**Desktop automatic screw locking machine**

**Who needs it and why**
- Contract assemblers of small electronic goods, who now drive screws by hand at a bench.
- The operator reloads one work station while the machine fastens at the other.

**What it must do**
- Take loose ISO 7045 M2.5 screws, short and stainless ones included. M1.6 to M3 follow by exchanging small parts.
- Tighten at 0.45 N m, with 1 N m peak, at 1,000 rpm. Press on the screw with 15 to 45 N.
- Reach 500 mm across, 300 mm front to back at each station and 100 mm vertically.
- Move at 600 mm/s level and 300 mm/s vertically.
- Repeat a taught point within 0.1 mm.

**Work and fixtures**
- 8 kg per station, and 120 N downward in all.
- Work up to 80 mm high, with screw seats from 20 mm up, in pockets 7 mm wide and 40 mm deep.
- Customers' fixtures have a 140 x 160 mm base, M5 screws on a 25 mm grid (100 x 150 mm) and two 5 mm pins, 130 mm apart both ways.

**Where it stands**
- On a bench, within 900 wide, 800 deep and 800 mm high, and at most 100 kg.
- Indoors, up to 35 °C. Dropped screws must not stop it.
- 230 V single phase through an IEC lead, 400 W in normal running. Air at 0.4 to 0.6 MPa through a 6 mm tube.
- Network, USB and 9-pin pendant plugs at the front.

**Safety**
- Electrical equipment to EN 60204-1. The emergency stop must work without software.

**Volume and making**
- 300 a year.
- We build small machines, with our own machining, sheet-metal, welding and assembly shops. Regular suppliers do castings, mouldings, extrusions, printed parts, gears, springs, circuit boards, heat treatment and coatings.

The designer's answer:

## What the screw and the fixture ask

A station carries 8 kg (78 N) plus the push of bit and nozzle together. If I hold that push to 42 N, the sum comes to 120 N. The 0.1 mm repeat asks for a stiff frame and located joints. The 7 mm pocket asks for a slim nozzle, and reloading during work asks for two independent stations.

## Who moves: the work or the gantry

| Choice | Options | Decision |
|---|---|---|
| Front-to-back motion | moving gantry; two moving tables | Tables. Uprights and head alone are 2 x 5.4 + 5.9 = 16.7 kg; a loaded table is 9.1 kg, and each can wait at the front. |
| Level drives | ball screw, lead 10; toothed belt | Belt. 600 mm/s needs 3,600 rpm on the screw, but 600 rpm on a 20-tooth, 3 mm pulley. |
| Vertical drive | belt; ball screw | Screw. 200 N needs 1.9 N m on that pulley, but about 0.35 N m on a lead of 10 mm. |
| Screw feed | blown through a hose; magnetic bit; picked by suction | Suction. A screw shorter than its 5 mm head can tumble in a hose, and a magnet fails on stainless. |

The screw presenter stands between the tables, so the head never crosses the table being reloaded. A table at its front end has its rear edge 32 mm ahead of the bit.

The travel sets the width. From the middle it is 250 travel + 74 half carriage + 1 gap + 15 buffer + 20 post = 360 mm to each upright. With 30 mm uprights that makes 780. Each table module is likewise 300 + 98 saddle + 2 x 44 for gap, buffer, stop and cap = 486 mm long.

## A gantry that stays put

The uprights are aluminium, 30 x 120 x 552 mm. From their top bolts to the beam's middle, 384 mm stands free. At the belt's peak of 125 N, two plain cantilevers bend 125 x 384³ / (2 x 3 x 69,000 x 270,000) = 0.06 mm; 15 mm plates would bend eight times that. Steel uprights and deck would add about 36 kg and break the mass limit.

The beam is extruded and 720 mm long. Its two rail seats and both ends are milled in one set-up. The bit hangs 159 mm ahead of the rail seats, so 200 N from the Z drive loads the rails, 58 mm apart, with 200 x 159 / 58 = 550 N, shared by two blocks rated at 11.4 kN.

Below, a welded frame of 25 x 25 x 3 tube carries the gantry on two pads. The deck's seat and the pads are milled after welding, so deck and gantry share one datum.

## Three belts, one set of parts

X and both tables use the same 1.9 N m closed-loop stepper, pulley, tensioner and clamp. A loaded table at 5 m/s² needs 9.1 x 5 = 46 N, against 65 N rated. The encoder's 4,000 edges over 60 mm give 0.015 mm.

Each table runs on one miniature 15 mm rail with two blocks. A push of 42 N at the table's edge, 88 mm from the rail, plus a centred load 10 mm off it, makes 4.5 N m. That is about 300 N across the rail, against 4.61 kN a block. A second rail would need a second parallel seat, which this load does not ask for.

A loaded table at full speed carries ½ x 9.1 x 0.6² = 1.6 J. With the motor still pushing 125 N, a buffer of 130 N/mm gives 6 mm and passes on about 800 N. X and both tables are free for 10 mm past their travel.

## Pushing on a screw without crushing it

A rigid driver would turn every height error into force. Here the driver floats 10 mm on its own block. Its spring has 80,000 x 1⁴ / (8 x 9³ x 8) = 1.7 N/mm, and gives 7 to 24 N. With the driver's 16 N, less what the nozzle carries, the screw sees about 20 to 38 N. With the nozzle's own weight, the work bears up to 24 + 16 + 2 = 42 N.

The nozzle floats another 15 mm, so it stops on the work while the bit goes on. Its tube is at most 6.2 mm thick over the last 51 mm. Suction of 0.6 bar over the 3.7 mm bore holds 0.65 N; a 5 g screw weighs 0.05 N.

The spindle needs 0.45 N m x 105 rad/s = 47 W, so I take a 60 W servo with a 4:1 gearbox. The Z slide and what hangs on it weigh 21 N, or 0.033 N m at the screw; the motor's brake holds 0.5 N m.

## What the main pieces are made of

At 300 a year, flat patterns, bar and plate need no moulds. Only four constant sections earn an extrusion die.

| Pieces | Material | Process and what it asks |
|---|---|---|
| Frame tubes, pads, runners | S235 | sawn or laser-cut, welded; datum faces keep stock for milling |
| Covers and console | DC01, 1.5 mm | laser, brake or rolls; open flanges, powder coat |
| Electrics tray, floor | galvanised DX51D | laser; the tray is bent |
| Beam, table bodies and covers, driver housing | 6063-T6 | extruded; one section along the length |
| Deck, uprights, saddles, tables, Z parts | 6061-T6 | routed or milled from plate; cutter radii inside |
| Front cover, belt pressure plates | 5052-H32 | laser-cut flat |
| Nose, vacuum head, suction tube | stainless 303 | turned |
| Spindle, chuck sleeve | stainless 420 | turned, hardened; spindle ground |
| Springs | spring steel | coiled |
| Interface board | FR4 | etched and populated |

Rails, ball screw, bearings, belts, motors, drives, supplies, controller, screen, presenter and air parts are bought.

## Dropped screws, heat and leads

Each table's saddle reaches out under its cover's skirt, so no slot opens upward, and an 8 mm sill stops screws rolling in from the deck. The side vents are 4.8 mm holes, too small for a full 5 mm head, though M1.6 and M2 heads could pass, and so could the smallest M2.5 heads, which ISO 7045 allows down to 4.7 mm. But the vents stand in upright walls, so a screw off the deck falls past them, and the tray's edge lies 390 - 322 = 68 mm further in. About 200 W of losses in the fan's free flow of 38 m³/h warm the air by some 16 K, to 51 °C on a 35 °C day. The grille lets less through, so the real flow, and what the electrics bear, have to be worked out.

The head's cables climb a duct at the right, cross behind the beam and enter a chain. The driver's own cable leaves a loop for the Z stroke. Mains runs to and from the tray in sheathed, clipped cables. The stop button opens a safety relay, which disables all five drives, drops two contactors in series and cuts the Z brake's feed.

## Building it and getting back in

1. Weld, mill and coat the frame; wire the tray on the bench.
2. Hang the table motors under the deck, screw the deck down and build the modules on it.
3. Fit the presenter, the uprights and the finished beam.
4. Add the Z axis, driver, nozzle, chain and cables.
5. Slide in the tray and plug it up; close the sides, rear, console and floor.
6. Test earth and stop circuit, home the axes and set the pickup under the bit.

For service the tray draws out 300 mm, once the console, side covers and rear panel are off and the machine's leads are unplugged.

## Check against the brief

| Target | Verdict |
|---|---|
| Travels 500, 300, 100 mm | met: 2 x 250, 300 and 112 - 12 mm |
| 600 and 300 mm/s; 0.45 and 1 N m at 1,000 rpm | drives sized for rated load; 1 N m takes 105 W and the Z screw turns at 1,800 rpm, so check both motors' torque curves, then test |
| 15 to 45 N on the screw | met by calculation, 20 to 38 N |
| 8 kg and 120 N per station | the rail bears it, about 300 N against 4.61 kN a block; but 78 + 42 N leaves no room for the float spring's tolerance, which has to be worked out |
| 80 mm work, seats from 20 mm | met; the tip travels from 112 down to 12 mm above the table |
| 7 x 40 mm pocket | met, 6.2 mm over 51 mm |
| Customers' fixtures | met, on a 156 x 176 mm table with M5 holes every 25 mm over 100 x 150 and two 5 H7 holes 130 mm apart both ways |
| Reloading during work | missed: the layout allows it, but it isn't safe without guards, see below |
| 0.1 mm repeat | to be tested |
| M2.5 screws; M1.6 to M3 | M2.5 parts designed, pickup to be tested; the other sizes' tubes, bits, tracks and discs are not in this design yet |
| 900 x 800 x 800 mm | met without guards, 798 x 691 x 726 with tension boss and regulator; with guards and a taller Z hood to be worked out |
| 100 kg | estimated 75 kg without guards; to be weighed with them |
| 230 V, 400 W | C14 inlet fitted; 194 W at the shafts at rated load + 200 W of losses = 394 W, too close to call; draw over a cycle to be worked out and tested |
| Air supply, front plugs | met: 4 to 6 bar regulator with 6 mm tube inlet; RJ45, USB A and 9-pin D-sub |
| 35 °C, dropped screws | airflow and what the electrics bear to be worked out; then both to be tested, with M1.6 and M2 screws too |
| EN 60204-1, stop without software | stop circuit is hard-wired; to be tested |

Weak spots still open:
- Over the presenter, only the controller ends the Z stroke at the pickup. If it fails, up to 200 N lands there, so a limit that works without it must be added.
- The right table passes the presenter's screw heads by 2.3 mm, so its fixture must not overhang there; the buyer has to be asked. Its saddle passes the presenter's stand by 1 mm, a gap to try with dropped screws and widen if they jam.

## Hands beside a working head

- The slides move in the open, with up to 125 N level and 200 N vertically before the drives trip. Clear guards must enclose them, with an interlocked shutter at each station that, without software, keeps the head out and the table still during reloading, and a screen that keeps hands from the presenter and the other station. How the head passes that screen, the fit within 900 x 800 x 800 mm and the cost in cycle time have to be worked out.
- The Z brake acts through a belt; if that breaks, the slide can sink. The brake must sit on the ball screw itself, under a taller hood, and hold it whenever the drives are off; while they run, the guards keep hands away. The hood leaves 13 mm from the screw's axis to its front, so the brake's size, its carrier past the belt and its lead have to be worked out with it.

The model that follows doesn't have the guards, the brake on the screw or the limit at the pickup yet. All three hold up the release.

design.py (build123d, millimetres) builds the pieces and their assembly, and ends with product, the parts list, where each made piece names the folder of its shop programs. Its other words: bodies: what moves as one, the first standing still; joins: how the copies of a body hold; joints: a tree, each at 0 in the pose drawn; stops: copies that meet at the end of a range; loops: pins that close a linkage; couples: gears, screws, belts and cables; springs: their two ends; cables: drawn only; order: each copy with the way it comes from, and how far; show: about six seconds of the product at work; carries: the load of its use; yearly: how many are made in a year; spec: the ratings, loads, sizes and flows of such a product; drives: what moves each axis; tools: tool points with their payload; tolerances: datums, sizes and fits that matter, by piece. Part 1 of 5:

FILE: design.py
"""Desktop screw locking robot: a gantry with X and Z slides and an electric driver, over two Y tables and a screw presenter."""

import math
from collections import defaultdict

from build123d import *


# x runs to the right from the machine's middle, y to the rear from the uprights' front faces, z up from the bench.
UP, DOWN, LEFT, RIGHT, FRONT, BACK = (0, 0, 1), (0, 0, -1), (-1, 0, 0), (1, 0, 0), (0, -1, 0), (0, 1, 0)


def pair(half, middle=0):
    return (middle - half, middle + half)


def grid(us, vs):
    return [(u, v) for u in us for v in vs]


# Screws; those on moving parts, the set screws and the fan's nuts get medium thread lock
PITCH = {3: 0.5, 4: 0.7, 5: 0.8, 6: 1, 8: 1.25, 10: 1.5}
CLEARANCE = {3: 3.4, 4: 4.5, 5: 5.5, 6: 6.6, 8: 9, 10: 11}
HEAD_ROOM = {3: 6.5, 4: 8, 5: 10, 6: 11, 8: 14}
FLUSH_SEAT = 4.4  # sinks an M4 cap screw
COUNTERSINK = 6.7  # ISO 10642 M3
PRESS, SLIP = 0.006, 0.016  # bearing seats: interference, and the play of a ring that floats
KEY_PLAY, KEY_BAND = 0.04, 0.01  # of a tongue in its groove, and the tolerance of each flank
CLINCH = {3: (4.2, 6.3, 1.5), 4: (5.4, 7.9, 2)}  # self-clinching nuts: hole, body, height
RIVET_HOLE, RIVET_HEAD, RIVET_THREAD = 6.1, 8.3, (-5.5, -10)  # countersunk rivet nut M4
DOWEL, DOWEL_TIGHT, DOWEL_SLIP, DOWEL_DEPTH = (4, 12), 3.97, 4.03, 7  # ISO 2338

# Base and its covers
SHEET = 1.5
BASE_HALF, BASE_Z, BASE_TOP = 390, 45, 184
FRONT_Y, REAR_Y = -450, 185
FRONT_R, REAR_R = 50, 20
SEAM = 0.5
SLOPE_Y, SLOPE = -346, 45
SEAM_Y = SLOPE_Y + SEAM
RIM_X, RIM_Y = 330, -327
RIM_SCREWS, REAR_RIM_SCREWS = grid([336], (-315, -105)), grid([336], (20, 150))
VENT_D, VENT_FIRST, VENT_PITCH, VENT_COUNT = 4.8, (-305, 74), (13.4, 14.5), (22, 6)
CONSOLE_SCREWS = grid([-355], (68, 156))
SIDE_SCREW = (-339, 112)
RECESS_X, RECESS_W, RECESS_H, RECESS_DEPTH, RECESS_R = 214, 114, 28, 9.5, 8
PORT_Y, PORT_Z = FRONT_Y + RECESS_DEPTH, 57
PORTS = {"Network port": (-236, 16, 13), "USB port": (-181, 16, 11), "Pendant port": (195, 19, 11)}  # x, window
PORT_SCREWS = pair(12.5)  # D-sub 9 and panel-mount couplers
DSUB_SHELL, JACK_POST, JACK_THREAD = (16.3, 7.9, 6.1), (4.75, 4.8, 6.35), (2.85, 0.635)  # D-sub 9 socket; its 4-40 posts: flats, height, stud
ROCKER_AT, ROCKER_CUT = (244, 59), (28.5, 22)
BUTTON_XS, STOP_X, BUTTON_S = (-315, -235, -155, 155, 235), 315, -74
BUTTON_HOLE, STOP_HOLE = 19.2, 16.2
SCREEN_S, SCREEN_BEZEL, SCREEN_CUT, SCREEN_GLASS = -70, (198, 136, 5), (186, 124), (152, 84)
SCREEN_FOIL = (94, 0.4)  # the sunk band across the bezel
SCREEN_DEPTH, SCREEN_SCREWS = 26, grid([85], pair(20))
REAR_Z = 110
INLET_X, INLET_CUT, INLET_SCREWS = -270, (27.5, 32), pair(20)  # IEC 60320 C14
FAN_X, FAN_SCREWS, FAN_GRILLE = 40, grid(pair(25), pair(25)), ((0, 1), (8, 6), (16, 12), (24, 18))
AIR_X, AIR_HOLE, AIR_SCREWS = -90, 14, grid(pair(26), [10])  # the screws stand above the air inlet

# Welded frame
TUBE, TUBE_WALL, TUBE_R = 25, 3, 4
DECK_T, DECK_Z = 8, BASE_TOP - SHEET
FRAME_HALF, FRAME_Y, FRAME_Z = 350, (-325, REAR_Y - SHEET), (BASE_Z + SHEET, DECK_Z - DECK_T)
RAIL_X = FRAME_HALF - TUBE / 2
RAIL_YS = (FRAME_Y[0] + TUBE / 2, FRAME_Y[1] - TUBE / 2)
SKIM, PAD_STOCK = 1, 2  # milled off the deck's seat and the pads' faces after welding
RAIL_ZS = (FRAME_Z[0] + TUBE / 2, FRAME_Z[1] + SKIM - TUBE / 2)
CROSS_HALF, POST_HALF = FRAME_HALF - TUBE, (RAIL_ZS[1] - RAIL_ZS[0] - TUBE) / 2
CROSS_SCREWS, FLOOR_SCREWS = (-280, 0, 280), (-255, -85, 85, 255)
DECK_SCREWS, DECK_EDGE_SCREWS = (-280, -150, -20, 110), (-300, -225, -90, 90, 225, 300)
PAD_Z, DECK_DOWEL_Y = FRAME_Z[0] + 5, 40
MAINS_CABLE, SWITCH_CABLE = 6, 8  # sheathed, with two cores and with four
SIDE_CLIPS, SIDE_CLIP_Z = {70: MAINS_CABLE, -45: MAINS_CABLE, -240: SWITCH_CABLE}, 159
FRONT_CLIP_XS, FRONT_CLIP_Z = (-240, -125, 125, 190), 167
UNDER_SCREWS = (-260, -30)
FOOT_YS, FOOT_BOSS = (-303, 150), (22, 10)
TRAY_T, TRAY_HALF, TRAY_LIP, TRAY_REAR_LIP = 2, 322, 26, (309, 11)
TRAY_Y = (FRAME_Y[0] - TRAY_T, 91)
TRAY_STOPS, TRAY_STOP_L = grid(pair(303), [6]), 20  # they meet the front cross tube after 300
RUNNER_T, RUNNER_X, RUNNER_Y, RUNNER_NOSE = 4, (308, 338), (-296, 90), -322
KEEPER_T, KEEPER_X, KEEPER_SPACER_X = 3, (311, 331), (323, 335)
TRAY_Z = FRAME_Z[0] + TUBE + RUNNER_T + TRAY_T
CONSOLE_BRACKET_T, CONSOLE_BRACKET_X, CONSOLE_BRACKET_Y, CONSOLE_BRACKET_Z = 4, 330, -361, (62, 162)
CONSOLE_PLAY = 0.25  # each side, room for two powder coats; the brackets are welded against a gauge bar
DECK_Y = (-338, FRAME_Y[1] - SEAM)

# Supplies on the tray: middle, size of the case, thread and holes in its base
SUPPLIES = {
    "Motor supply": ((-195, -228), (225, 124, 41), (4, grid(pair(75), pair(25)))),
    "Logic supply": ((-29, -228), (99, 97, 30), (3, grid(pair(27.5), [0]))),
}

# Other units on the tray: middle, size of the case, whether its two ears lie along x
UNITS = {
    "Motion controller": ((105, -228), (150, 100, 30), False),
    "Mains filter": ((-250, -115), (64, 45, 30), True),
    "Mains junction": ((-262, -152), (50, 22, 20), True),
    "Fuse block": ((75, -118), (120, 50, 22), True),
    "Earth bar": ((-262, 70), (60, 10, 6), True),
    "Solenoid valve": ((-35, 66), (44, 18, 28), False),
    "Vacuum ejector": ((35, 66), (44, 18, 28), False),
    "Vacuum filter": ((105, 66), (44, 18, 22), False),
}
DRIVE_SIZE, DRIVE_Y = (104, 75, 30), -12
DRIVE_XS = {"spindle": -244, "Y1": -122, "Z": 0, "Y2": 122, "X": 244}
EAR, EAR_T, TERMINAL_H, AIR_PORT_Z = 8, 3, 8, 12
DRIVE_SOCKETS = {"power": (-30, -26), "bus": (30, -26), "motor": (0, 26)}
CONTROLLER_SOCKETS = {"left buttons": (-60, -36), "Network port": (-36, -36), "USB port": (-12, -36), "screen": (12, -36), "right buttons": (36, -36), "Pendant port": (60, -36),
                      "power": (-60, 36), "bus": (-20, 36), "relay": (20, 36), "board": (60, 36)}
FUSE_XS, FUSE_ENDS = (-48, -24, 0, 24, 48), 19
JUNCTION_SOCKETS, JUNCTION_WAYS, JUNCTION_ROW = {"switch": (-13, 4), "inlet": (13, 4)}, {"to filter": 16, "from filter": 0, "switched": -16}, -7
DIN_AT, DIN_L, DIN_SCREWS = (-105, -112), 180, pair(82)
RELAY_X, RELAY_SIZE, CONTACTOR_XS, CONTACTOR_SIZE = 46, (45, 80, 48), (-46, 0), (45, 58, 48)
LOOM, LOOM_POSTS, LOOM_POST_H = 10, grid((-190, -100, -10), [-72]), 50  # the drives' leads are clipped on posts, low enough to pass under the frame
BOARD_AT, BOARD_SIZE, BOARD_HOLES, BOARD_LIFT = (244, -228), (120, 70, 1.6), grid(pair(55), pair(30)), 10
BOARD_INPUTS = {name: (-40 + 16 * k, 27) for k, name in enumerate(("Y1 home", "screw ready", "vacuum", "Y2 home", "X home", "Z home"))}
BOARD_OUTPUTS = {name: (8 + 16 * k, -27) for k, name in enumerate(("fan", "valve", "brake"))}
BOARD_POWER, BOARD_HEADER = (-40, -27), (0, 0)
EARTH_WAYS = {"console": -25, "frame": -15, "Motor supply": -5, "Logic supply": 5, "deck": 15, "rear panel": 25}
FRAME_EARTH_X, DECK_EARTH_AT, REAR_EARTH_AT, CONSOLE_EARTH_AT = -277, (-185, 70), (-215, REAR_Z + 7), (-382, 100)

# Gantry; heights on the beam count from its middle
UPRIGHT_T, UPRIGHT_D = 30, 120
BEAM_HALF, BEAM_Z, BEAM_H = BASE_HALF - UPRIGHT_T, 547, 100
BEAM_TOP = BEAM_Z + BEAM_H / 2
UPRIGHT_BOLTS = grid(pair(37, UPRIGHT_D / 2), (65, 114, 163))
BEAM_BOLTS = grid(pair(6.5, UPRIGHT_D / 2), pair(38)) + [(UPRIGHT_D / 2, 0)]
UPRIGHT_DOWELS, BEAM_DOWELS = grid([UPRIGHT_D / 2], (65, 163)), grid([UPRIGHT_D / 2], pair(45))
UPRIGHT_SEAT, BEAM_SEAT = 9, 6.5
WEB_Y, BEAM_LIP = (47, 73), 3
LAND_Y, LAND_HALF, SHOULDER_Y = 46, 20.5, 44.5  # the rails' seats are milled between the land and the two shoulders
BEAM_VOID_Y, BEAM_VOID_Z = (LAND_Y + DECK_T, 70), (6, 32)
CORNER_Y, CORNER_W, CORNER_L, CORNER_H, CORNER_T, CORNER_SEAT = 63, 20, 68, 54, 14, 6
CORNER_SIDE_SCREWS, CORNER_TOP_SCREWS = (-29, -46), (36, 56)
X_COVER, X_COVER_GAP, X_SPACER_W = (770, 4, 74), 8, 20
X_COVER_SCREWS = grid([BEAM_HALF + 17], pair(24))
REAR_COVER_HALF, REAR_COVER_Z, REAR_COVER_POST = 388, (-45, 49), 30
REAR_COVER_Y = UPRIGHT_D + REAR_COVER_POST + SHEET
REAR_COVER_SCREWS = grid([BEAM_HALF + 13], pair(26, 2))
DUCT_AT, DUCT_SIZE, DUCT_WALL, DUCT_R = (299, 135.5), (50, 25), 2, 3
GROMMET_AT, GROMMET_HOLE = (-175, 89), 28
DUCT_SLOT_X, DUCT_SLOT_Y = (270, 325), 144.5
BUNDLE, BEAM_CLIP_XS = 13, (-90, 170)  # the head's cables
TIE_T, TIE_W, TIE_HOLE, DUCT_TIE = 1.2, 3.6, 4.2, 10
DUCT_TOP = BEAM_Z + REAR_COVER_Z[0]
ANGLE_T, ANGLE_LEG, ANGLE_W, ANGLE_HOLE, ANGLE_SCREWS = 2, 22, 24, 14, pair(5.5)
ANGLE_X = DUCT_AT[0] + 10
BOSS_D, BOSS_T, BOSS_SEAT, BOSS_EDGE = 48, 16, 12, 3

# Ball guides: rail width and height, hole pitch, screw, counterbore depth; block top, underside, width, length, hole pattern, hole depth
GUIDE_X = dict(w=15, h=15, pitch=60, m=4, sink=5.3, top=28, gap=4.3, wide=34, long=61.4, holes=grid(pair(13), pair(13)), deep=5.5, length=680)
GUIDE_Y = dict(w=15, h=10, pitch=40, m=3, sink=4.5, top=16, gap=4, wide=32, long=42, holes=grid(pair(10), pair(12.5)), deep=4.5, length=410)
GUIDE_Z = dict(w=12, h=8, pitch=25, m=3, sink=4.5, top=13, gap=3, wide=27, long=45.4, holes=grid(pair(10), pair(10)), deep=4, length=210)
GUIDE_NOZZLE = dict(w=9, h=6.5, pitch=20, m=3, sink=3.5, top=10, gap=2, wide=20, long=28.9, holes=grid(pair(5), pair(7.5)), deep=3.3, length=55)

# Belt drive of X, Y1 and Y2: x from the idler to the motor, z from the face that carries it
BELT_PITCH, BELT_W, BELT_Z, PULLEY_TEETH = 3, 15, 13.5, 20  # HTD 3M
BELT_BACK, BELT_LAND, BELT_TOOTH = 0.8, 0.4, 1
PULLEY_R = PULLEY_TEETH * BELT_PITCH / (2 * math.pi)
NEMA23_PILOT, NEMA23_HOLES = 38.2, grid(pair(23.57), pair(23.57))
NEMA17_PILOT, NEMA17_HOLES = 22.3, grid(pair(15.5), pair(15.5))
AXIS_FLANGE, AXIS_SHAFT, Z_SHAFT = 6, (10, 30), (8, 24)  # each belt runs wholly on its motor's shaft
SLIDER_X, SLIDER_W, SLIDER_T = (-20, 37), 22, 4
SLIDER_LUG, SLIDER_BOSS, SLIDER_SCREWS, SLIDER_PLAY = (7, 20), (8, 7), (17, 29), 4
JACK_Z = 14
CLAMP_L, CLAMP_Y, CLAMP_Z = 32, (-20, 5.5), (5.5, 22)
CLAMP_BACK_Y, CLAMP_BACK_Z = (CLAMP_Y[0], -4), (21.5, 26.5)  # the back spans the belt and bears the set screws, which are tightened to 0.8 N m
CLAMP_SCREWS, CLAMP_SET_SCREWS, CLAMP_SET_Z = grid(pair(10), [1.5]), pair(8), 16  # on X the key passes in front of the lower rail
CLAMP_GROOVE, CLAMP_GROOVES = 2.1, 10
PRESSURE_T = 4
# Each buffer stands 1 beyond the travel. A loaded table at full speed squeezes its own by 6.3; X and Y are free for 10 beyond the travel, Z for 3.8
BUFFER, Z_BUFFER = (20, 15, 6, 10), (10, 10, 4, 6)  # diameter, height, thread, stud
X_STOP_POST, X_STOP_STUD = 20, 12
FLAG_SIZE, FLAG_HOLES, FLAG_ROOT = (34, 8, SHEET), (3.5, 10), 17
SENSOR_HOLES, SENSOR_TAB = grid(pair(3.5), [8]), 3
LEAD_HOLE, LEAD_BUSH, LEAD_BARB = 7, (5, 8.5, 3), 0.4

# Y modules: x from the module's middle, z from the deck
Y_X, Y_HALF, Y_ENDS, Y_H = 157, 57.5, (-325, 161), 31
Y_MIDDLE, Y_TRAVEL = sum(Y_ENDS) / 2, 300
TABLE_YS = {"Y1": -193, "Y2": -232}
CAP_T, CAP_WALL, CAP_HOLE_Y, CAP_SEAT = 13, 3, 8, 5
CAP_BOLTS, CAP_COVER_SCREWS = pair(31), pair(40)
Y_INSIDE = (Y_ENDS[0] + CAP_T, Y_ENDS[1] - CAP_T)
Y_WALL, Y_LIP, Y_SKIRT_Z = 2.5, (4, 8), 16
Y_RAIL_X, Y_SEAT, Y_SHOULDER = -10, (-1, 6), (-20.5, 7.5)  # edge and height of the rail's milled seat and of its shoulder
Y_BELT_X, Y_IDLER, Y_CENTRES = 19.5, -289, 414
Y_PULLEY_HOLE, Y_SENSOR_AT, Y_LEAD_AT, Y_WINDOW = 26, (38, -292), (49, -294), -286
Y_BUFFER_AT, Y_STOP_X, Y_STOP_L, Y_STOP_TOP = (-32, 15.5), (-43, -14), 15, 26
Y_BODY_SCREWS, Y_BODY_DOWELS = grid(pair(45.5), (-255, -82, 85)), grid([-45.5], (-235, 65))
Y_BLOCKS = pair(23)
SADDLE_L, SADDLE_HALF, SADDLE_CHEEK, SADDLE_Z = 88, 69, 10.5, (9, 36)
BRIDGE_HALF, BRIDGE_WALL, BRIDGE_Z, BRIDGE_SEAT = 52, 6, (22, 27.5), 3
STRIKER_X, STRIKER_Y, STRIKER_R = -20, (44.5, 49), 4.5  # meets the buffers
PULLEY_NOTCH, SADDLE_CLAMP_Y = (24, 11), 3 * BELT_PITCH
SADDLE_WINDOW = (17, 37, 3)  # width, length and corner radius, for the belt clamp's back
TABLE_FLAG_BEND, TABLE_FLAG_FOOT, TABLE_FLAG_HOLES = 8, ((-1, 7), 24), grid([3], (13.5, 20))  # from the blade's root
TABLE_SIZE, TABLE_R = (156, 176, 8), 4
TABLE_SCREWS, SADDLE_DOWELS = grid(pair(64), pair(30)), grid(pair(64), [0])
TABLE_GRID = grid(range(-50, 51, 25), range(-75, 76, 25))  # M5
TABLE_DOWELS, FIXTURE_DOWEL = [(-65, -65), (65, 65)], 5.01  # 5 H7

# Presenter
BIT_Y = -112
PRESENTER_X, PRESENTER_W, PRESENTER_Y, PRESENTER_STEP = 15, 120, (-122, 68), -50
PRESENTER_H, PRESENTER_DECK, PRESENTER_FOOT = 144, 72, 2
PRESENTER_FEET = grid(pair(45), (-105, 50))
PRESENTER_SIDE_SCREWS = [(-104, 42), (-78, 67), (-33, 139), (42, 139), (62, 103), (62, 50), (62, 35)]
PRESENTER_FRONT_SCREWS, PRESENTER_PLATE_SCREWS, PRESENTER_TRACK_SCREWS = grid((-25, 0, 25), [28]), grid(pair(8), [47]), grid((15, 29), [90])
DISPLAY_X, DISPLAY_Z = (11, 54), (103, 135)
HOPPER_W, HOPPER_Y, PRESENTER_SENSORS = 96, (-28, 52), grid(pair(23), [BIT_Y + 5])
DISC_R, DISC_RIM, DISC_GUIDE, SCREW_SLOT = 13, 14.3, (14.4, 16.8), 2.7  # notch and guide ring hold an M2.5 shank within 0.15
STAND_HALF, STAND_Y, STAND_T, STAND_SEAT = 72, (-128, 74), 12, 8
STAND_SCREWS = grid(pair(66), (-116, 62))
STAND_PLAY, STAND_DOWELS = 6, grid([0], (-100, 45))  # it slides on two dowels until the pickup lies on the bit's line
STAND_STOP_AT, STAND_STOP_SIZE, STAND_STOP_SCREWS = (-35, 84), (36, 12), grid(pair(12), [0])  # keeps that setting
PRESENTER_LEAD_AT = (PRESENTER_X, STAND_Y[1] + 16)

# X axis
HEAD_X, X_TRAVEL = -60, 500
X_RAILS, X_BLOCKS, X_IDLER, X_CENTRES = pair(29), pair(48), -330, 645
MOTOR_POCKET = (64, 2 * BEAM_VOID_Z[1])
CARRIAGE_HALF, CARRIAGE_H, CARRIAGE_T, CARRIAGE_SEAT = 74, 92, 12, 6.5
CARRIAGE_Y = WEB_Y[0] - GUIDE_X["top"]
LEG_HALF, LEG_T, LEG_SCREWS = 30, 8, grid(pair(24), pair(42))
LEG_DOWELS = [(-12, -42), (12, 42)]
X_STOP_Y, X_STRIKER_L = 9, 10
X_SENSOR_AT, X_FLAG_Z, X_LEAD_AT = (-339, 7), -29, (-352, -16)

# Z axis: x from the head's middle, z from the housing's lower edge
HEAD_Z, Z_TRAVEL = 442, 100
Z_HALF, Z_FRONT, Z_PLATE_Y, Z_H = 49.5, -80, (-28, -20), 208
TOWER_X, TOWER_FRONT, TOWER_KNEE, TOWER_TOP = 20, -62, 238, 282
HOOD_REAR, HOOD_Z, HOOD_GUSSET = 45.5, 252.5, ((3, 252.5), (-19, 201))
Z_COVER_SCREWS, HOOD_SCREW = grid([-24], (22, 99, 176)), (-54, 271)
HOOD_SIDE_SCREWS, HOOD_TAB = grid([-33, -56], [224]), 19
Z_COVER_NOTCH = (41, 48)
Z_RAIL_Y, Z_RAIL_Z, Z_BLOCKS = -27, 102.5, {"float": 125, "drive": 181}  # the rail is set against the right wall of its groove
TONGUE_W, TONGUE_H, HOOD_NOTCH = 8, 1.5, (32, 215)  # a second groove lines up both bearing blocks; the hood clears the ball nut
Z_CABLE_HOLE, Z_CABLE_D = (-39, 192), 13
DRIVER_CABLE, DRIVER_CLIP_TILT = 6, 25  # its clip sits under the cover's upper left screw
SCREW_AT, SCREW_LEAD = (34, -49), 10
NUT_D, NUT_FLANGE = 24, 10
NUT_SCREWS = grid(pair(11.3, SCREW_AT[0]), pair(11.3, SCREW_AT[1]))
UPPER_BLOCK_Z, LOWER_BLOCK_Z, BLOCK_SCREW_XS = (219, 246), (46, 56), (26, 43)
UPPER_SCREW_Z, LOWER_SCREW_Z = 229, 51
FIXED_BEARING, FLOATING_BEARING, SPINDLE_BEARING = (8, 19, 6), (6, 13, 5), (8, 16, 5)  # 719/8, 686, 688
RETAINER_T, RETAINER_HOLE, RETAINER_NIP = 2, 16, 0.2
RETAINER_SCREWS = grid(pair(10, SCREW_AT[0]), pair(9.5, SCREW_AT[1]))
UPPER_BUFFER_AT, LOWER_BUFFER_AT = (34, -34), (34, -69)
BRACKET_Z, BRACKET_FRONT, BRACKET_ARM_X, BRACKET_ARM_Y, NUT_BOSS_X = (167, 198), -77.5, -24, -52, (19, 49)
Z_SENSOR_Z, HOSE_CLIP_AT = 188, (-56, 173)
RAM_HALF, RAM_Y, RAM_SEAT = 16, (-57, Z_RAIL_Y - GUIDE_Z["top"]), 4
FLOAT, FLOAT_AT, FLOAT_POST, FLOAT_SEAT = 10, (0, -49), (6, 50, 5), 11
RAM_Z = (36, BRACKET_Z[0] - FLOAT)
FLOAT_SPRING = dict(wire=1, outer=10, active_coils=8, free_length=32, fitted_length=28)  # with the driver's weight, 20 to 38 N on the screw
FLOAT_POST_Z = BRACKET_Z[1] - 6
FLOAT_SPRING_Z = FLOAT_POST_Z - FLOAT_POST[1]
MOTOR_PLATE_X, MOTOR_PLATE_REAR, MOTOR_PLATE_Z = 9, 46, (244, 252)
Z_CENTRES, Z_BELT_TURN, Z_BELT_W, Z_BELT_Z, Z_TEETH = 73.5, 2.5, 9, 263, 18
Z_MOTOR_PLAY = 3  # the motor slides to tension the belt
Z_MOTOR_AT = (SCREW_AT[0] - Z_CENTRES * math.sin(math.radians(Z_BELT_TURN)), SCREW_AT[1] + Z_CENTRES * math.cos(math.radians(Z_BELT_TURN)))

# Cable chain
LINK, LINK_H, LINK_W, LINKS, LINK_BEND = 30, 18, 34, 18, 37
CHAIN_Y, CHAIN_RISE, CHAIN_FIXED_X, CHAIN_MOVING_X = 68, 102, -69, 45
CHAIN_END_HOLES, CHAIN_FLOOR, CHAIN_TONGUE = (14, 25), 2, (9, 20.8, 3.5)
CHAIN_BRACKET_T, CHAIN_BRACKET_X, CHAIN_BRACKET_SCREWS = 2, (11, 47), (22, 38)
CHAIN_BRACKET_Z = BEAM_TOP + LINK_H + CHAIN_RISE - HEAD_Z

# Driver and nozzle: about the bit's axis, z from the top of the mount
DRIVER_Z = HEAD_Z + RAM_Z[0]
DRIVER_W, DRIVER_CORNER, DRIVER_BORE, DRIVER_SCREWS = 56, 7, 48, grid(pair(20), pair(20))
MOUNT_T, FLANGE_T, HOUSING_L, DRIVER_CAP_T = 12, 12, 116, 4
MOUNT_TAIL, MOUNT_WINDOW = 38, (27, 9)
MOUNT_SCREWS, MOUNT_DOWELS = grid(pair(5), [sum(RAM_Y) / 2]), grid(pair(11.5), [sum(RAM_Y) / 2])
SOCKET_THREAD, SOCKET_HOLE, SOCKET_SEAT = (16, 1), 16.2, (20, 2)  # GX16 panel socket, put through the cap from below
GEAR_PILOT, GEAR_SCREWS, GEAR_SEAT = 22, grid(pair(12), pair(12)), 5
NOSE_D, NOSE_Z, NOSE_THROAT = 26, (-21, 6), 13.5
NOSE_PRESS, NOSE_BAND = 0.04, (-0.005, 0.008)  # ISO 286 s6 in the flange's H7 bore
SPINDLE_BEARING_ZS = (-18.4, -6)  # both lie below the pressed spigot
SPINDLE_JOURNAL, SPINDLE_SEAT = SPINDLE_BEARING[0] + 0.003, SPINDLE_BEARING[1] + 0.009  # k5 for the turning rings, H7 for the standing ones
SPACER_SIZE = (15.9, 13.5, SPINDLE_BEARING_ZS[1] - SPINDLE_BEARING_ZS[0] - SPINDLE_BEARING[2])
BORE_GROOVE, SHAFT_GROOVE = (16.6, 1.3), (7.6, 1.1)  # snap rings without lugs, SB 16 and SW 8
BORE_RING, SHAFT_RING = (13.1, BORE_GROOVE[0], 1.2), (SHAFT_GROOVE[0], 10.2, 1)
SPINDLE_Z, COLLAR_D, COLLAR_Z, CHUCK_D = (-36, 9), 10.4, -23, 7.94
TANG_SLOT = (2.5, 4)
BIT_D, BIT_BORE, BIT_Z, BIT_NECK, BIT_WEB = 4, 4.05, (-137, -19), 3, 0.8  # PH1, 4 mm shank with a drive flat
CROSS_PIN_D, CROSS_PIN_HOLE, CROSS_PIN_AT, COLLAR_FLAT = 2, 2.05, (2, -20.7), 4.15  # the pin is set in retaining compound after hardening
BALL_D, BALL_HOLE, BALL_Z = 2.5, 2.6, -26.5
BALL_LIP, DRILL_POINT = 1.95, 118  # the drill stops short, and its cone keeps the ball when the bit is out
SLEEVE_D, SLEEVE_Z, SLEEVE_LAND, SLEEVE_RELIEF, SLEEVE_CHAMBER = 14, (-35.5, COLLAR_Z), (-27.5, -25), 9.5, 11
SLEEVE_BORE, SLEEVE_PULL = 8.04, 2.5  # the ball lets go at 2
CHUCK_SPRING = dict(wire=0.6, outer=9.3, active_coils=2.5, free_length=11, fitted_length=6.5)  # 3.6 to 5.6 N
CHUCK_CLIP_Z = SLEEVE_LAND[0] - CHUCK_SPRING["fitted_length"]
SLEEVE_STEP = CHUCK_CLIP_Z + SLEEVE_PULL
NOZZLE_FLOAT, NOZZLE_RAIL_Z, NOZZLE_BLOCK_Z = 15, 31.5, 20
SLIDE_T, SLIDE_W = 5.5, 22
SLIDE_Y = pair(SLIDE_T / 2, RAM_Y[0] - GUIDE_NOZZLE["top"] - SLIDE_T / 2 - BIT_Y)
SEAT_W, SEAT_Z, SEAT_SCREWS, SEAT_LIP = 28, (-62, -52), pair(7), (6.5, -53.5)
NOZZLE_POST_Y, NOZZLE_STOP_Y, NOZZLE_POST = 20, 31, (4, 50, 3)
NOZZLE_STOP_POST = -MOUNT_T - NOZZLE_FLOAT - SEAT_Z[1]
NOZZLE_SPRING = dict(wire=0.45, outer=5.8, active_coils=21, free_length=47, fitted_length=40)  # with the nozzle's weight, 2.7 to 4.7 N on the work
VACUUM_D, VACUUM_Z, VACUUM_SPIGOT, VACUUM_BORE, VACUUM_TURN = 24, -86, 14, 8, 30
VACUUM_SCREW_Z, VACUUM_PORT_Z, VACUUM_FLAT = -70, -79, 11
BUSH_SIZE, BUSH_CHAMBER, VACUUM_WEB = (BIT_D + 0.03, 8, 6), 8.8, (-61.5, -59.7)  # the bush seals on the web and follows the bit by 0.4 each way
# Tube and bit are change parts; these are for ISO 7045 M2.5, whose head of 5 sits in the mouth 0.3 under the bit
TUBE_STEPS = ((7.97, -66, VACUUM_Z), (10, VACUUM_Z, -87.5), (5.5, -87.5, -110), (4.9, -110, -134.5), (6.2, -136.5, -139))
TUBE_BORES, TUBE_LEAD_IN = ((4.8, -66, -86), (3.7, -86, -137.3), (5.2, -137.3, -139)), 0.3
TUBE_PORT, TUBE_GROOVE = 2.5, (6.4, pair(1.5, VACUUM_PORT_Z))  # the groove feeds the port however the tube is turned


# Features, used inside BuildPart
def block(x, y, z, mode=Mode.ADD):
    with Locations((sum(x) / 2, sum(y) / 2, sum(z) / 2)):
        Box(abs(x[1] - x[0]), abs(y[1] - y[0]), abs(z[1] - z[0]), mode=mode)


def rod(d, z, at=(0, 0), mode=Mode.ADD):
    with Locations((*at, sum(z) / 2)):
        Cylinder(d / 2, abs(z[1] - z[0]), mode=mode)


def on_x(spots, x):
    return [(x, y, z) for y, z in spots]


def on_y(spots, y):
    return [(x, y, z) for x, z in spots]


def on_z(spots, z):
    return [(x, y, z) for x, y in spots]


def around(middles, spots):
    return [(a + u, b + v) for a, b in middles for u, v in spots]


def facing(point, way):
    return Location(Plane(point, z_dir=way))


def across_y(y):
    """The plane at y, with its sketch in x and z; it extrudes toward the front."""
    return Plane.XZ.offset(-y)


def drill(points, way, d, depth, mode=Mode.SUBTRACT):
    with Locations(*[facing(p, way) for p in points]):
        Cylinder(d / 2, depth, align=(Align.CENTER, Align.CENTER, Align.MIN), mode=mode)


def screw_holes(points, way, m, depth, seat=0):
    drill(points, way, CLEARANCE[m], depth)
    if seat:
        drill(points, way, HEAD_ROOM[m], seat)


def dowel_holes(points, way, d, depth=DOWEL_DEPTH):
    drill(points, way, d, depth)


def slots_along_y(points, way, d, play, depth):
    for point in points:
        with BuildSketch(Plane(point, x_dir=BACK, z_dir=way)) as shape:
            SlotCenterToCenter(play, d)
        extrude(shape.sketch, depth, mode=Mode.SUBTRACT)


def dowel_seats(points, way, depth=DOWEL_DEPTH):
    """A hole for the first dowel, and a short slot toward it for the second."""
    hole, slot = points
    dowel_holes([hole], way, DOWEL_SLIP, depth)
    with BuildSketch(Plane(slot, x_dir=Vector(slot) - Vector(hole), z_dir=way)) as shape:
        SlotCenterToCenter(2, DOWEL_SLIP)
    extrude(shape.sketch, depth, mode=Mode.SUBTRACT)


def countersunk_holes(points, way, depth, d=CLEARANCE[3], head=COUNTERSINK):
    drill(points, way, d, depth)
    with Locations(*[facing(p, way) for p in points]):
        Cone(head / 2, 1, head / 2 - 1, align=(Align.CENTER, Align.CENTER, Align.MIN), mode=Mode.SUBTRACT)


def rivet_holes(points, way):
    countersunk_holes(points, way, TUBE_WALL, RIVET_HOLE, RIVET_HEAD)


def clinch_holes(points, way, m, depth):
    drill(points, way, CLINCH[m][0], depth)


def outline(plane, corners):
    """A closed sketch through corners (u, v) or (u, v, radius)."""
    if sum(a[0] * b[1] - a[1] * b[0] for a, b in zip(corners, [*corners[1:], corners[0]])) < 0:
        corners = corners[::-1]
    with BuildSketch(plane) as shape:
        Polygon(*[c[:2] for c in corners], align=None)
        for u, v, r in [c for c in corners if len(c) == 3]:
            fillet(shape.vertices().sort_by_distance((u, v, 0))[0], r)
    return shape.sketch


def mirrored(half):
    """The corners of a section that is symmetric about u = 0."""
    return [*half, *[(-c[0], *c[1:]) for c in half[::-1]]]


def rounded(plane, u, v, r):
    return outline(plane, [(u[0], v[0], r), (u[1], v[0], r), (u[1], v[1], r), (u[0], v[1], r)])


def folded(plane, path, t=SHEET, r=None):
    """Section of a sheet that is bent one way along its outer corners, with the inner radius r."""
    r = r or t
    points = [Vector(p) for p in path]
    ways = [(b - a).normalized() for a, b in zip(points, points[1:])]
    hand = math.copysign(1, ways[0].cross(ways[1]).Z)
    normals = [Vector(-w.Y, w.X) * hand for w in ways]
    shifts = [normals[0], *[(a + b) / (1 + a.dot(b)) for a, b in zip(normals, normals[1:])], normals[-1]]
    inner = [p + s * t for p, s in zip(points, shifts)]
    side = lambda ps, radius: [(p.X, p.Y, radius) if 0 < k < len(ps) - 1 else (p.X, p.Y) for k, p in enumerate(ps)]
    return outline(plane, side(points, r + t) + side(inner, r)[::-1])


def octagon(z, w=DRIVER_W, corner=DRIVER_CORNER):
    a, b = w / 2, w / 2 - corner
    return outline(Plane.XY.offset(z), mirrored([(b, -a), (a, -b), (a, b), (b, a)]))


def hexagon(af, z):
    with BuildSketch(Plane.XY.offset(z)) as shape:
        RegularPolygon(af / 2, 6, major_radius=False)
    return shape.sketch


def rims(part, d, zs):
    """The round edges of diameter d at the heights zs."""
    return [e for e in part.edges().filter_by(GeomType.CIRCLE) if abs(e.radius - d / 2) < 1e-4 and any(abs(e.arc_center.Z - z) < 1e-4 for z in zs)]


def rail_holes(guide, middle=0):
    count = int((guide["length"] - 12) // guide["pitch"]) + 1
    return [middle + (k - (count - 1) / 2) * guide["pitch"] for k in range(count)]


def ear_holes(size, along_x):
    return grid(pair((size[0] + EAR) / 2), [0]) if along_x else grid([0], pair((size[1] + EAR) / 2))


# Frame
def box_tube(plane, length, size=(TUBE, TUBE), wall=TUBE_WALL, r=TUBE_R):
    extrude(rounded(plane, pair(size[0] / 2), pair(size[1] / 2), r), length)
    extrude(rounded(plane, pair(size[0] / 2 - wall), pair(size[1] / 2 - wall), r - wall), length, mode=Mode.SUBTRACT)


def make_bottom_tube():
    with BuildPart() as tube:
        box_tube(across_y(FRAME_Y[1]), FRAME_Y[1] - FRAME_Y[0])
        screw_holes(on_z(grid([0], FOOT_YS), -TUBE / 2), UP, 10, TUBE_WALL)
        rivet_holes(on_z(grid([0], UNDER_SCREWS), -TUBE / 2), UP)
    return tube.part


def skimmed_top(spots):
    top = TUBE / 2 - SKIM
    block(pair(BASE_HALF), pair(BASE_HALF), (top, TUBE), Mode.SUBTRACT)
    rivet_holes(on_z(spots, top), DOWN)


def make_top_tube():
    with BuildPart() as tube:
        box_tube(across_y(FRAME_Y[1]), FRAME_Y[1] - FRAME_Y[0])
        skimmed_top(grid([0], DECK_SCREWS))
        rivet_holes(on_x(grid(SIDE_CLIPS, [SIDE_CLIP_Z - RAIL_ZS[1]]), TUBE / 2), LEFT)
    return tube.part


def make_upper_cross_tube():
    with BuildPart() as tube:
        box_tube(Plane.YZ.offset(-CROSS_HALF), 2 * CROSS_HALF)
        skimmed_top(grid(DECK_EDGE_SCREWS, [0]))
        rivet_holes(on_y(grid(CROSS_SCREWS, [0]), TUBE / 2), FRONT)
        rivet_holes(on_y(grid(FRONT_CLIP_XS, [FRONT_CLIP_Z - RAIL_ZS[1]]), -TUBE / 2), BACK)
    return tube.part


def make_cross_tube():
    with BuildPart() as tube:
        box_tube(Plane.YZ.offset(-CROSS_HALF), 2 * CROSS_HALF)
        rivet_holes(on_z(grid(FLOOR_SCREWS, [0]), -TUBE / 2), UP)
        rivet_holes(on_y(grid(CROSS_SCREWS, [0]), TUBE / 2), FRONT)
    return tube.part


def make_frame_post():
    with BuildPart() as tube:
        box_tube(Plane.XY.offset(-POST_HALF), 2 * POST_HALF)
    return tube.part


def pad_blank(face_stock=0, top_stock=0):
    t = BEAM_HALF - FRAME_HALF
    extrude(outline(Plane.YZ.offset(-t / 2), [(0, PAD_Z, 3), (UPRIGHT_D, PAD_Z, 3), (UPRIGHT_D, FRAME_Z[1] + top_stock), (0, FRAME_Z[1] + top_stock)]), t + face_stock)


def make_upright_pad():
    t = BEAM_HALF - FRAME_HALF
    with BuildPart() as pad:
        pad_blank()
        drill(on_x(UPRIGHT_BOLTS, t / 2), LEFT, 8, t)
        dowel_holes(on_x(UPRIGHT_DOWELS, t / 2), LEFT, DOWEL_TIGHT, t)
        dowel_holes([(0, DECK_DOWEL_Y, FRAME_Z[1])], DOWN, DOWEL_TIGHT)
    return pad.part


def make_foot_boss():
    with BuildPart() as boss:
        rod(FOOT_BOSS[0], (-FOOT_BOSS[1], 0))
        chamfer(rims(boss, FOOT_BOSS[0], [-FOOT_BOSS[1]]), 0.5)
        drill([(0, 0, 0)], DOWN, 10, FOOT_BOSS[1])
    return boss.part


def make_tray_runner():
    """Its nose runs on beside the post and over the front cross tube."""
    (inner, outer), (front, rear), nose = RUNNER_X, RUNNER_Y, CROSS_HALF - SEAM
    with BuildPart() as runner:
        extrude(outline(Plane.XY, [(inner, RUNNER_NOSE, 3), (nose, RUNNER_NOSE, 3), (nose, front), (outer, front), (outer, rear), (inner, rear, 3)]), RUNNER_T / 2, both=True)
    return runner.part


def make_tray_spacer():
    with BuildPart() as spacer:
        block(KEEPER_SPACER_X, RUNNER_Y, pair(KEEPER_T / 2))
    return spacer.part


def make_tray_keeper():
    with BuildPart() as keeper:
        block(KEEPER_X, RUNNER_Y, pair(KEEPER_T / 2))
    return keeper.part


def make_console_bracket():
    x, middle = BASE_HALF - SHEET - CONSOLE_PLAY, sum(CONSOLE_BRACKET_Z) / 2
    with BuildPart() as bracket:
        extrude(folded(Plane.XY, [(CONSOLE_BRACKET_X, FRAME_Y[0]), (x, FRAME_Y[0]), (x, CONSOLE_BRACKET_Y)], CONSOLE_BRACKET_T), CONSOLE_BRACKET_Z[1] - middle, both=True)
        drill(on_x(around([(0, -middle)], CONSOLE_SCREWS), x), LEFT, 4, CONSOLE_BRACKET_T)
        drill(on_x(around([(0, -middle)], [SIDE_SCREW]), x), LEFT, 3, CONSOLE_BRACKET_T)
    return bracket.part


TRAY_NUTS = {3: [spot for at, size, along_x in UNITS.values() for spot in around([at], ear_holes(size, along_x))] + around(grid(DRIVE_XS.values(), [DRIVE_Y]), ear_holes(DRIVE_SIZE, True)),
             4: around([DIN_AT], grid(DIN_SCREWS, [0]))}


def make_electrics_tray():
    """A drawer: its front lip is screwed to the frame, and its rear lip stiffens it."""
    half, lip = TRAY_REAR_LIP
    with BuildPart() as tray:
        extrude(folded(Plane.YZ, [(TRAY_Y[0], -TRAY_LIP), (TRAY_Y[0], 0), (TRAY_Y[1] - 3 * TRAY_T, 0)], TRAY_T), TRAY_HALF, both=True)
        extrude(folded(Plane.YZ, [(0, -TRAY_T), (TRAY_Y[1], -TRAY_T), (TRAY_Y[1], lip)], TRAY_T), half, both=True)
        clinch_holes(on_z(TRAY_STOPS, 0), DOWN, 4, TRAY_T)
        screw_holes(on_y(grid(CROSS_SCREWS, [RAIL_ZS[0] - TRAY_Z]), TRAY_Y[0]), BACK, 5, TRAY_T)
        screw_holes(on_z(around([BOARD_AT], BOARD_HOLES), 0), DOWN, 3, TRAY_T)
        screw_holes(on_z(LOOM_POSTS, 0), DOWN, 4, TRAY_T)
        for middle, _, (m, spots) in SUPPLIES.values():
            screw_holes(on_z(around([middle], spots), 0), DOWN, m, TRAY_T)
        for m, spots in TRAY_NUTS.items():
            clinch_holes(on_z(spots, 0), DOWN, m, TRAY_T)
    return tray.part


PAD_X = (FRAME_HALF + BEAM_HALF) / 2
DECK_DOWELS = [(-PAD_X, UPRIGHT_D - DECK_DOWEL_Y), (PAD_X, DECK_DOWEL_Y)]
DECK_SUNK_SCREWS = grid(pair(RAIL_X), DECK_SCREWS) + grid(DECK_EDGE_SCREWS, RAIL_YS[1:])


def make_deck():
    modules = grid(pair(Y_X), [0])
    motors = around(modules, [(Y_BELT_X, Y_IDLER + Y_CENTRES)])
    tapped = around(modules, Y_BODY_SCREWS + grid(CAP_BOLTS, (Y_ENDS[0] + CAP_HOLE_Y, Y_ENDS[1] - CAP_HOLE_Y)) + [(Y_BELT_X, Y_IDLER + s) for s in SLIDER_SCREWS])
    tapped += around(motors, NEMA23_HOLES) + around([(PRESENTER_X, 0)], STAND_SCREWS + around([STAND_STOP_AT], STAND_STOP_SCREWS)) + mirrored(RIM_SCREWS + REAR_RIM_SCREWS) + [DECK_EARTH_AT]
    tapped += [(ANGLE_X + s, DUCT_AT[1] + DUCT_SIZE[1] / 2 + ANGLE_HOLE) for s in ANGLE_SCREWS]
    with BuildPart() as deck:
        block(pair(BEAM_HALF - SEAM), DECK_Y, (-DECK_T, 0))
        extrude(duct_window(0), -DECK_T, mode=Mode.SUBTRACT)
        drill(on_z(motors, 0), DOWN, NEMA23_PILOT, DECK_T)
        drill(on_z(around(modules, [Y_LEAD_AT]) + [PRESENTER_LEAD_AT], 0), DOWN, LEAD_HOLE, DECK_T)
        drill(on_z(tapped, 0), DOWN, 4, DECK_T)
        drill(on_z(around(modules, around([Y_SENSOR_AT], [(u, -v) for u, v in SENSOR_HOLES])), 0), DOWN, 3, DECK_T)
        dowel_holes(on_z(around(modules, Y_BODY_DOWELS) + around([(PRESENTER_X, 0)], STAND_DOWELS), 0), DOWN, DOWEL_TIGHT, DECK_T)
        dowel_seats(on_z(DECK_DOWELS, 0), DOWN, DECK_T)
        screw_holes(on_z(grid(DECK_EDGE_SCREWS, RAIL_YS[:1]), 0), DOWN, 5, DECK_T)
        screw_holes(on_z(DECK_SUNK_SCREWS, 0), DOWN, 5, DECK_T, FLUSH_SEAT)
    return deck.part


def duct_window(z):
    return rounded(Plane.XY.offset(z), *[pair(s / 2 - DUCT_WALL, at) for s, at in zip(DUCT_SIZE, DUCT_AT)], 3.5)


# Covers of the base
def make_right_side_cover():
    """It ends in front of the upright, and so comes off sideways."""
    front = SEAM_Y + SEAM
    vents = [(VENT_FIRST[0] + i * VENT_PITCH[0], VENT_FIRST[1] + k * VENT_PITCH[1]) for i, k in grid(*map(range, VENT_COUNT))]
    with BuildPart() as cover:
        extrude(folded(across_y(-SEAM), [(RIM_X, BASE_Z), (BASE_HALF, BASE_Z), (BASE_HALF, BASE_TOP), (RIM_X, BASE_TOP)]), -SEAM - front)
        extrude(rounded(Plane.XY.offset(BASE_Z), pair(16, RAIL_X), pair(16, FOOT_YS[0]), 6), SHEET, mode=Mode.SUBTRACT)
        drill(on_x(vents, BASE_HALF), LEFT, VENT_D, SHEET)
        screw_holes(on_x([SIDE_SCREW], BASE_HALF), LEFT, 3, SHEET)
        screw_holes(on_z(RIM_SCREWS, BASE_TOP), DOWN, 5, SHEET)
        screw_holes(on_z(grid([RAIL_X], UNDER_SCREWS), BASE_Z), UP, 5, SHEET)
    return cover.part


def make_left_side_cover():
    right = make_right_side_cover()
    with BuildPart() as cover:
        mirror(right, about=Plane.YZ)
    return cover.part


def make_rear_rim():
    inner, outer, rear = BEAM_HALF - SEAM, BASE_HALF - SHEET - SEAM, FRAME_Y[1] - SEAM
    with BuildPart() as rim:
        extrude(outline(Plane.XY, [(RIM_X, 0), (inner, 0), (inner, UPRIGHT_D + SEAM), (outer, UPRIGHT_D + SEAM), (outer, rear, REAR_R - SHEET - SEAM), (RIM_X, rear)]), SHEET / 2, both=True)
        screw_holes(on_z(REAR_RIM_SCREWS, SHEET / 2), DOWN, 5, SHEET)
    return rim.part


REAR_NUTS = around([(INLET_X, REAR_Z)], grid(INLET_SCREWS, [0])) + around([(AIR_X, REAR_Z)], AIR_SCREWS)


def make_rear_panel():
    y = UPRIGHT_D + SEAM
    grille = [(FAN_X + r * math.cos(2 * math.pi * k / n), REAR_Z + r * math.sin(2 * math.pi * k / n)) for r, n in FAN_GRILLE for k in range(n)]
    with BuildPart() as panel:
        extrude(folded(Plane.XY.offset(BASE_Z), mirrored([(BASE_HALF, y), (BASE_HALF, REAR_Y)]), r=REAR_R - SHEET), BASE_TOP - BASE_Z)
        extrude(rounded(across_y(REAR_Y), pair(INLET_CUT[0] / 2, INLET_X), pair(INLET_CUT[1] / 2, REAR_Z), 1), SHEET, mode=Mode.SUBTRACT)
        drill(on_y(grille, REAR_Y), FRONT, 6.2, SHEET)
        drill([(AIR_X, REAR_Y, REAR_Z)], FRONT, AIR_HOLE, SHEET)
        clinch_holes(on_y(REAR_NUTS, REAR_Y), FRONT, 3, SHEET)
        screw_holes(on_y(around([(FAN_X, REAR_Z)], FAN_SCREWS), REAR_Y), FRONT, 3, SHEET)
        screw_holes(on_y(grid(CROSS_SCREWS, RAIL_ZS), REAR_Y), FRONT, 5, SHEET)
    return panel.part


def make_floor_panel():
    wide, narrow, front, rear = BASE_HALF - SHEET - SEAM, RIM_X - SEAM, PORT_Y + SHEET + SEAM, FRAME_Y[1] - SEAM
    half = [(wide, front, FRONT_R - DECK_T), (wide, SEAM_Y), (narrow, SEAM_Y), (narrow, UPRIGHT_D + SEAM), (wide, UPRIGHT_D + SEAM), (wide, rear, REAR_R - SHEET - SEAM)]
    with BuildPart() as panel:
        extrude(outline(Plane.XY, mirrored(half)), SHEET)
        drill(on_z(grid(pair(RAIL_X), FOOT_YS), 0), UP, FOOT_BOSS[0] + 10, SHEET)
        screw_holes(on_z(grid(FLOOR_SCREWS, RAIL_YS), 0), UP, 5, SHEET)
    return panel.part


PANEL = Location((0, SLOPE_Y, BASE_TOP), (SLOPE, 0, 0))  # the console's face: y up the slope, z out of it
CORNER_AT = (BASE_HALF - FRONT_R, FRONT_Y + FRONT_R)


def under_panel(y):
    """Height of the console panel's underside."""
    return BASE_TOP + (y - SLOPE_Y) * math.tan(math.radians(SLOPE)) - SHEET / math.cos(math.radians(SLOPE))


def make_console_panel():
    cos, sin = math.cos(math.radians(SLOPE)), math.sin(math.radians(SLOPE))
    bend = -2 * SHEET * math.tan(math.radians(SLOPE / 2))
    corner = (CORNER_AT[1] - SLOPE_Y - SHEET * sin) / cos
    with BuildPart() as panel:
        with BuildSketch(Plane(PANEL)):
            with Locations((0, corner)):
                Rectangle(2 * BASE_HALF, bend - corner, align=(Align.CENTER, Align.MIN))
                Rectangle(2 * CORNER_AT[0], 2 * (FRONT_R - SHEET) / cos)
            with Locations(*grid(pair(CORNER_AT[0]), [corner])):
                Ellipse(FRONT_R, (FRONT_R - SHEET) / cos)
        extrude(amount=-SHEET)
        extrude(folded(Plane.YZ, [(SLOPE_Y - 4 * cos, BASE_TOP - 4 * sin), (SLOPE_Y, BASE_TOP), (RIM_Y, BASE_TOP)]), RIM_X - SEAM, both=True)
        with BuildSketch(Plane(PANEL)):
            with Locations((0, SCREEN_S)):
                RectangleRounded(*SCREEN_CUT, 1)
            with Locations(*grid(BUTTON_XS, [BUTTON_S])):
                Circle(BUTTON_HOLE / 2)
            with Locations((STOP_X, BUTTON_S)):
                Circle(STOP_HOLE / 2)
        extrude(amount=-SHEET, mode=Mode.SUBTRACT)
    return panel.part

def make_console_skirt():
    lip = under_panel(FRONT_Y + SHEET)
    with BuildPart() as skirt:
        extrude(folded(Plane.XY.offset(BASE_Z), [(BASE_HALF, SEAM_Y), (BASE_HALF, FRONT_Y), (0, FRONT_Y)], r=FRONT_R - SHEET), BASE_TOP - BASE_Z)
        block((0, CORNER_AT[0]), pair(5, FRONT_Y), (lip, BASE_TOP), Mode.SUBTRACT)
        cheek = [(CORNER_AT[1], under_panel(CORNER_AT[1])), (RIM_Y, under_panel(RIM_Y)), (CORNER_AT[1], under_panel(RIM_Y))]
        extrude(outline(Plane.YZ, cheek), BASE_HALF, mode=Mode.SUBTRACT)
        sections = []
        for angle in range(0, 91, 10):  # round the corner the cut edge stays square to the sheet, under the panel's rim
            cos, sin = math.cos(math.radians(angle)), math.sin(math.radians(angle))
            z = under_panel(CORNER_AT[1] - sin / math.hypot(cos / FRONT_R, sin / (FRONT_R - SHEET)))
            radial = Plane((*CORNER_AT, 0), x_dir=(cos, -sin, 0), z_dir=(-sin, -cos, 0))
            sections.append(outline(radial, [(FRONT_R - 5, z), (FRONT_R + 5, z), (FRONT_R + 5, BASE_TOP + 5), (FRONT_R - 5, BASE_TOP + 5)]))
        loft(sections, mode=Mode.SUBTRACT)
        extrude(rounded(across_y(PORT_Y), pair(RECESS_W / 2, RECESS_X), pair(RECESS_H, BASE_Z), RECESS_R), RECESS_DEPTH, mode=Mode.SUBTRACT)
        screw_holes(on_x(CONSOLE_SCREWS, BASE_HALF), LEFT, 5, SHEET)
        mirror(about=Plane.YZ)
    return skirt.part


def make_recess_hood():
    x, z = RECESS_W / 2 + SHEET, RECESS_H + SHEET
    with BuildPart() as hood:
        extrude(folded(Plane.XZ, mirrored([(x, 0), (x, z)]), r=RECESS_R), RECESS_DEPTH - SHEET)
    return hood.part


def port_plate(x):
    half = RECESS_W / 2 + 4
    extrude(outline(across_y(SHEET), mirrored([(half, 0), (half, RECESS_H + 4, RECESS_R)])), SHEET)
    for at, w, h in [port for port in PORTS.values() if port[0] * x > 0]:
        block(pair(w / 2, at - x), (0, SHEET), pair(h / 2, PORT_Z - BASE_Z), Mode.SUBTRACT)
        screw_holes([(at - x + s, 0, PORT_Z - BASE_Z) for s in PORT_SCREWS], BACK, 3, SHEET)


def make_left_port_plate():
    with BuildPart() as plate:
        port_plate(-RECESS_X)
    return plate.part


def make_right_port_plate():
    with BuildPart() as plate:
        port_plate(RECESS_X)
        block(pair(ROCKER_CUT[0] / 2, ROCKER_AT[0] - RECESS_X), (0, SHEET), pair(ROCKER_CUT[1] / 2, ROCKER_AT[1] - BASE_Z), Mode.SUBTRACT)
    return plate.part


def make_presenter_stand():
    with BuildPart() as stand:
        extrude(rounded(Plane.XY, pair(STAND_HALF), STAND_Y, TABLE_R), STAND_T)
        slots_along_y(on_z(STAND_SCREWS, STAND_T), DOWN, CLEARANCE[4], STAND_PLAY, STAND_T)
        slots_along_y(on_z(STAND_SCREWS, STAND_T), DOWN, HEAD_ROOM[4], STAND_PLAY, STAND_SEAT)
        slots_along_y(on_z(STAND_DOWELS, 0), UP, DOWEL_SLIP, STAND_PLAY, DOWEL_DEPTH)
        screw_holes(on_z(PRESENTER_FEET, 0), UP, 4, STAND_T, STAND_SEAT)
    return stand.part


def make_presenter_stop():
    w, length = STAND_STOP_SIZE
    with BuildPart() as stop:
        block(pair(w / 2), pair(length / 2), (0, STAND_T))
        screw_holes(on_z(STAND_STOP_SCREWS, STAND_T), DOWN, 4, STAND_T, STAND_SEAT)
        drill([(0, length / 2, STAND_T / 2)], FRONT, 4, length)
    return stop.part


# Gantry
def upright(side):
    """About its inner face; side is 1 on the right."""
    outward, inward, x = (side, 0, 0), (-side, 0, 0), side * UPRIGHT_T
    own = lambda spots: [(side * (u - BEAM_HALF), BEAM_Z + v) for u, v in spots]
    block((0, x), (0, UPRIGHT_D), (BASE_Z, BEAM_TOP))
    screw_holes(on_x(UPRIGHT_BOLTS, x), inward, 8, UPRIGHT_T, UPRIGHT_SEAT)
    screw_holes(on_x(around([(0, BEAM_Z)], BEAM_BOLTS), x), inward, 6, UPRIGHT_T, BEAM_SEAT)
    drill([(0, CORNER_Y, BEAM_TOP - BEAM_H + z) for z in CORNER_SIDE_SCREWS], outward, 5, 12)
    drill(on_y(own(X_COVER_SCREWS), 0), BACK, 4, 11)
    drill(on_y(own(REAR_COVER_SCREWS), UPRIGHT_D), FRONT, 4, 11)
    drill([(0, X_STOP_Y, BEAM_Z)], outward, BUFFER[2], X_STOP_STUD + 4)
    for spots in (UPRIGHT_DOWELS, around([(0, BEAM_Z)], BEAM_DOWELS)):
        dowel_seats(on_x(spots, 0), outward)


def make_right_upright():
    with BuildPart() as post:
        upright(1)
    return post.part


def make_left_upright():
    with BuildPart() as post:
        upright(-1)
        screw_holes([(0, LAND_Y - JACK_Z, BEAM_Z)], LEFT, 5, UPRIGHT_T)
    return post.part


X_SEAT_Z = (LAND_HALF, X_RAILS[1] + GUIDE_X["w"] / 2)


def beam_extrusion(stock=0):
    """stock lies on the ends and on the shoulders."""
    h, shoulder = BEAM_H / 2, X_SEAT_Z[1] - stock
    half = [(WEB_Y[1], h), (0, h), (0, h - BEAM_LIP), (SHOULDER_Y, h - BEAM_LIP, 2), (SHOULDER_Y, shoulder), (LAND_Y, shoulder)]
    extrude(outline(Plane.YZ, [*half, *[(y, -z, *r) for y, z, *r in half[::-1]]]), BEAM_HALF + stock, both=True)
    for side in pair(1):
        extrude(rounded(Plane.YZ, BEAM_VOID_Y, [side * z for z in BEAM_VOID_Z], 1), BEAM_HALF + stock, both=True, mode=Mode.SUBTRACT)


def make_beam():
    h, motor = BEAM_H / 2, X_IDLER + X_CENTRES
    switch = around([X_SENSOR_AT], [(-v, u) for u, v in SENSOR_HOLES])
    with BuildPart() as beam:
        beam_extrusion()
        for side in pair(1):
            block(pair(BEAM_HALF), (LAND_Y, WEB_Y[0]), [side * z for z in X_SEAT_Z], Mode.SUBTRACT)
        extrude(rounded(across_y(WEB_Y[1]), pair(MOTOR_POCKET[0] / 2, motor), pair(MOTOR_POCKET[1] / 2), 5.5), WEB_Y[1] - BEAM_VOID_Y[0], mode=Mode.SUBTRACT)
        drill([(motor, LAND_Y, 0)], BACK, NEMA23_PILOT, DECK_T)
        drill(on_y(grid(rail_holes(GUIDE_X), X_RAILS) + around([(motor, 0)], NEMA23_HOLES), WEB_Y[0]), BACK, 4, DECK_T)
        drill([(X_IDLER + s, LAND_Y, 0) for s in SLIDER_SCREWS], BACK, 4, 9)
        drill(on_y([X_LEAD_AT], LAND_Y), BACK, LEAD_HOLE, WEB_Y[1] - LAND_Y)
        drill(on_z(switch, -h), UP, 3, BEAM_LIP)
        screw_holes(on_z(switch, h), DOWN, 4, BEAM_LIP)  # the key's way to the home switch
        screw_holes([(HEAD_X + x, LAND_Y - CLAMP_SET_Z, -h) for x in CLAMP_SET_SCREWS], UP, 6, BEAM_LIP)  # and to the belt clamp
        drill(on_y(grid(BEAM_CLIP_XS, [0]), WEB_Y[1]), FRONT, 5, 11)
        drill([(CHAIN_FIXED_X - s, CHAIN_Y, h) for s in CHAIN_END_HOLES], DOWN, 3, 8)
        for side in pair(1):
            drill(on_x(BEAM_BOLTS, side * BEAM_HALF), (-side, 0, 0), 6, 15)
            dowel_holes(on_x(BEAM_DOWELS, side * BEAM_HALF), (-side, 0, 0), DOWEL_TIGHT)
            drill([(side * (BEAM_HALF - s), CORNER_Y, -h) for s in CORNER_TOP_SCREWS], UP, 5, 12)
    return beam.part


def make_corner_bracket():
    t = CORNER_T
    with BuildPart() as bracket:
        extrude(outline(Plane.XZ, [(0, 0), (CORNER_L, 0), (CORNER_L, -t), (t, -t, 5.5), (t, -CORNER_H), (0, -CORNER_H)]), CORNER_W / 2, both=True)
        screw_holes([(t, 0, z) for z in CORNER_SIDE_SCREWS], LEFT, 5, t, CORNER_SEAT)
        screw_holes([(x, 0, -t) for x in CORNER_TOP_SCREWS], UP, 5, t, CORNER_SEAT)
    return bracket.part


def make_beam_front_cover():
    length, t, h = X_COVER
    with BuildPart() as cover:
        extrude(rounded(Plane.XZ, pair(length / 2), pair(h / 2), 1), t)
        screw_holes(on_y(mirrored(X_COVER_SCREWS), 0), FRONT, 5, t)
    return cover.part
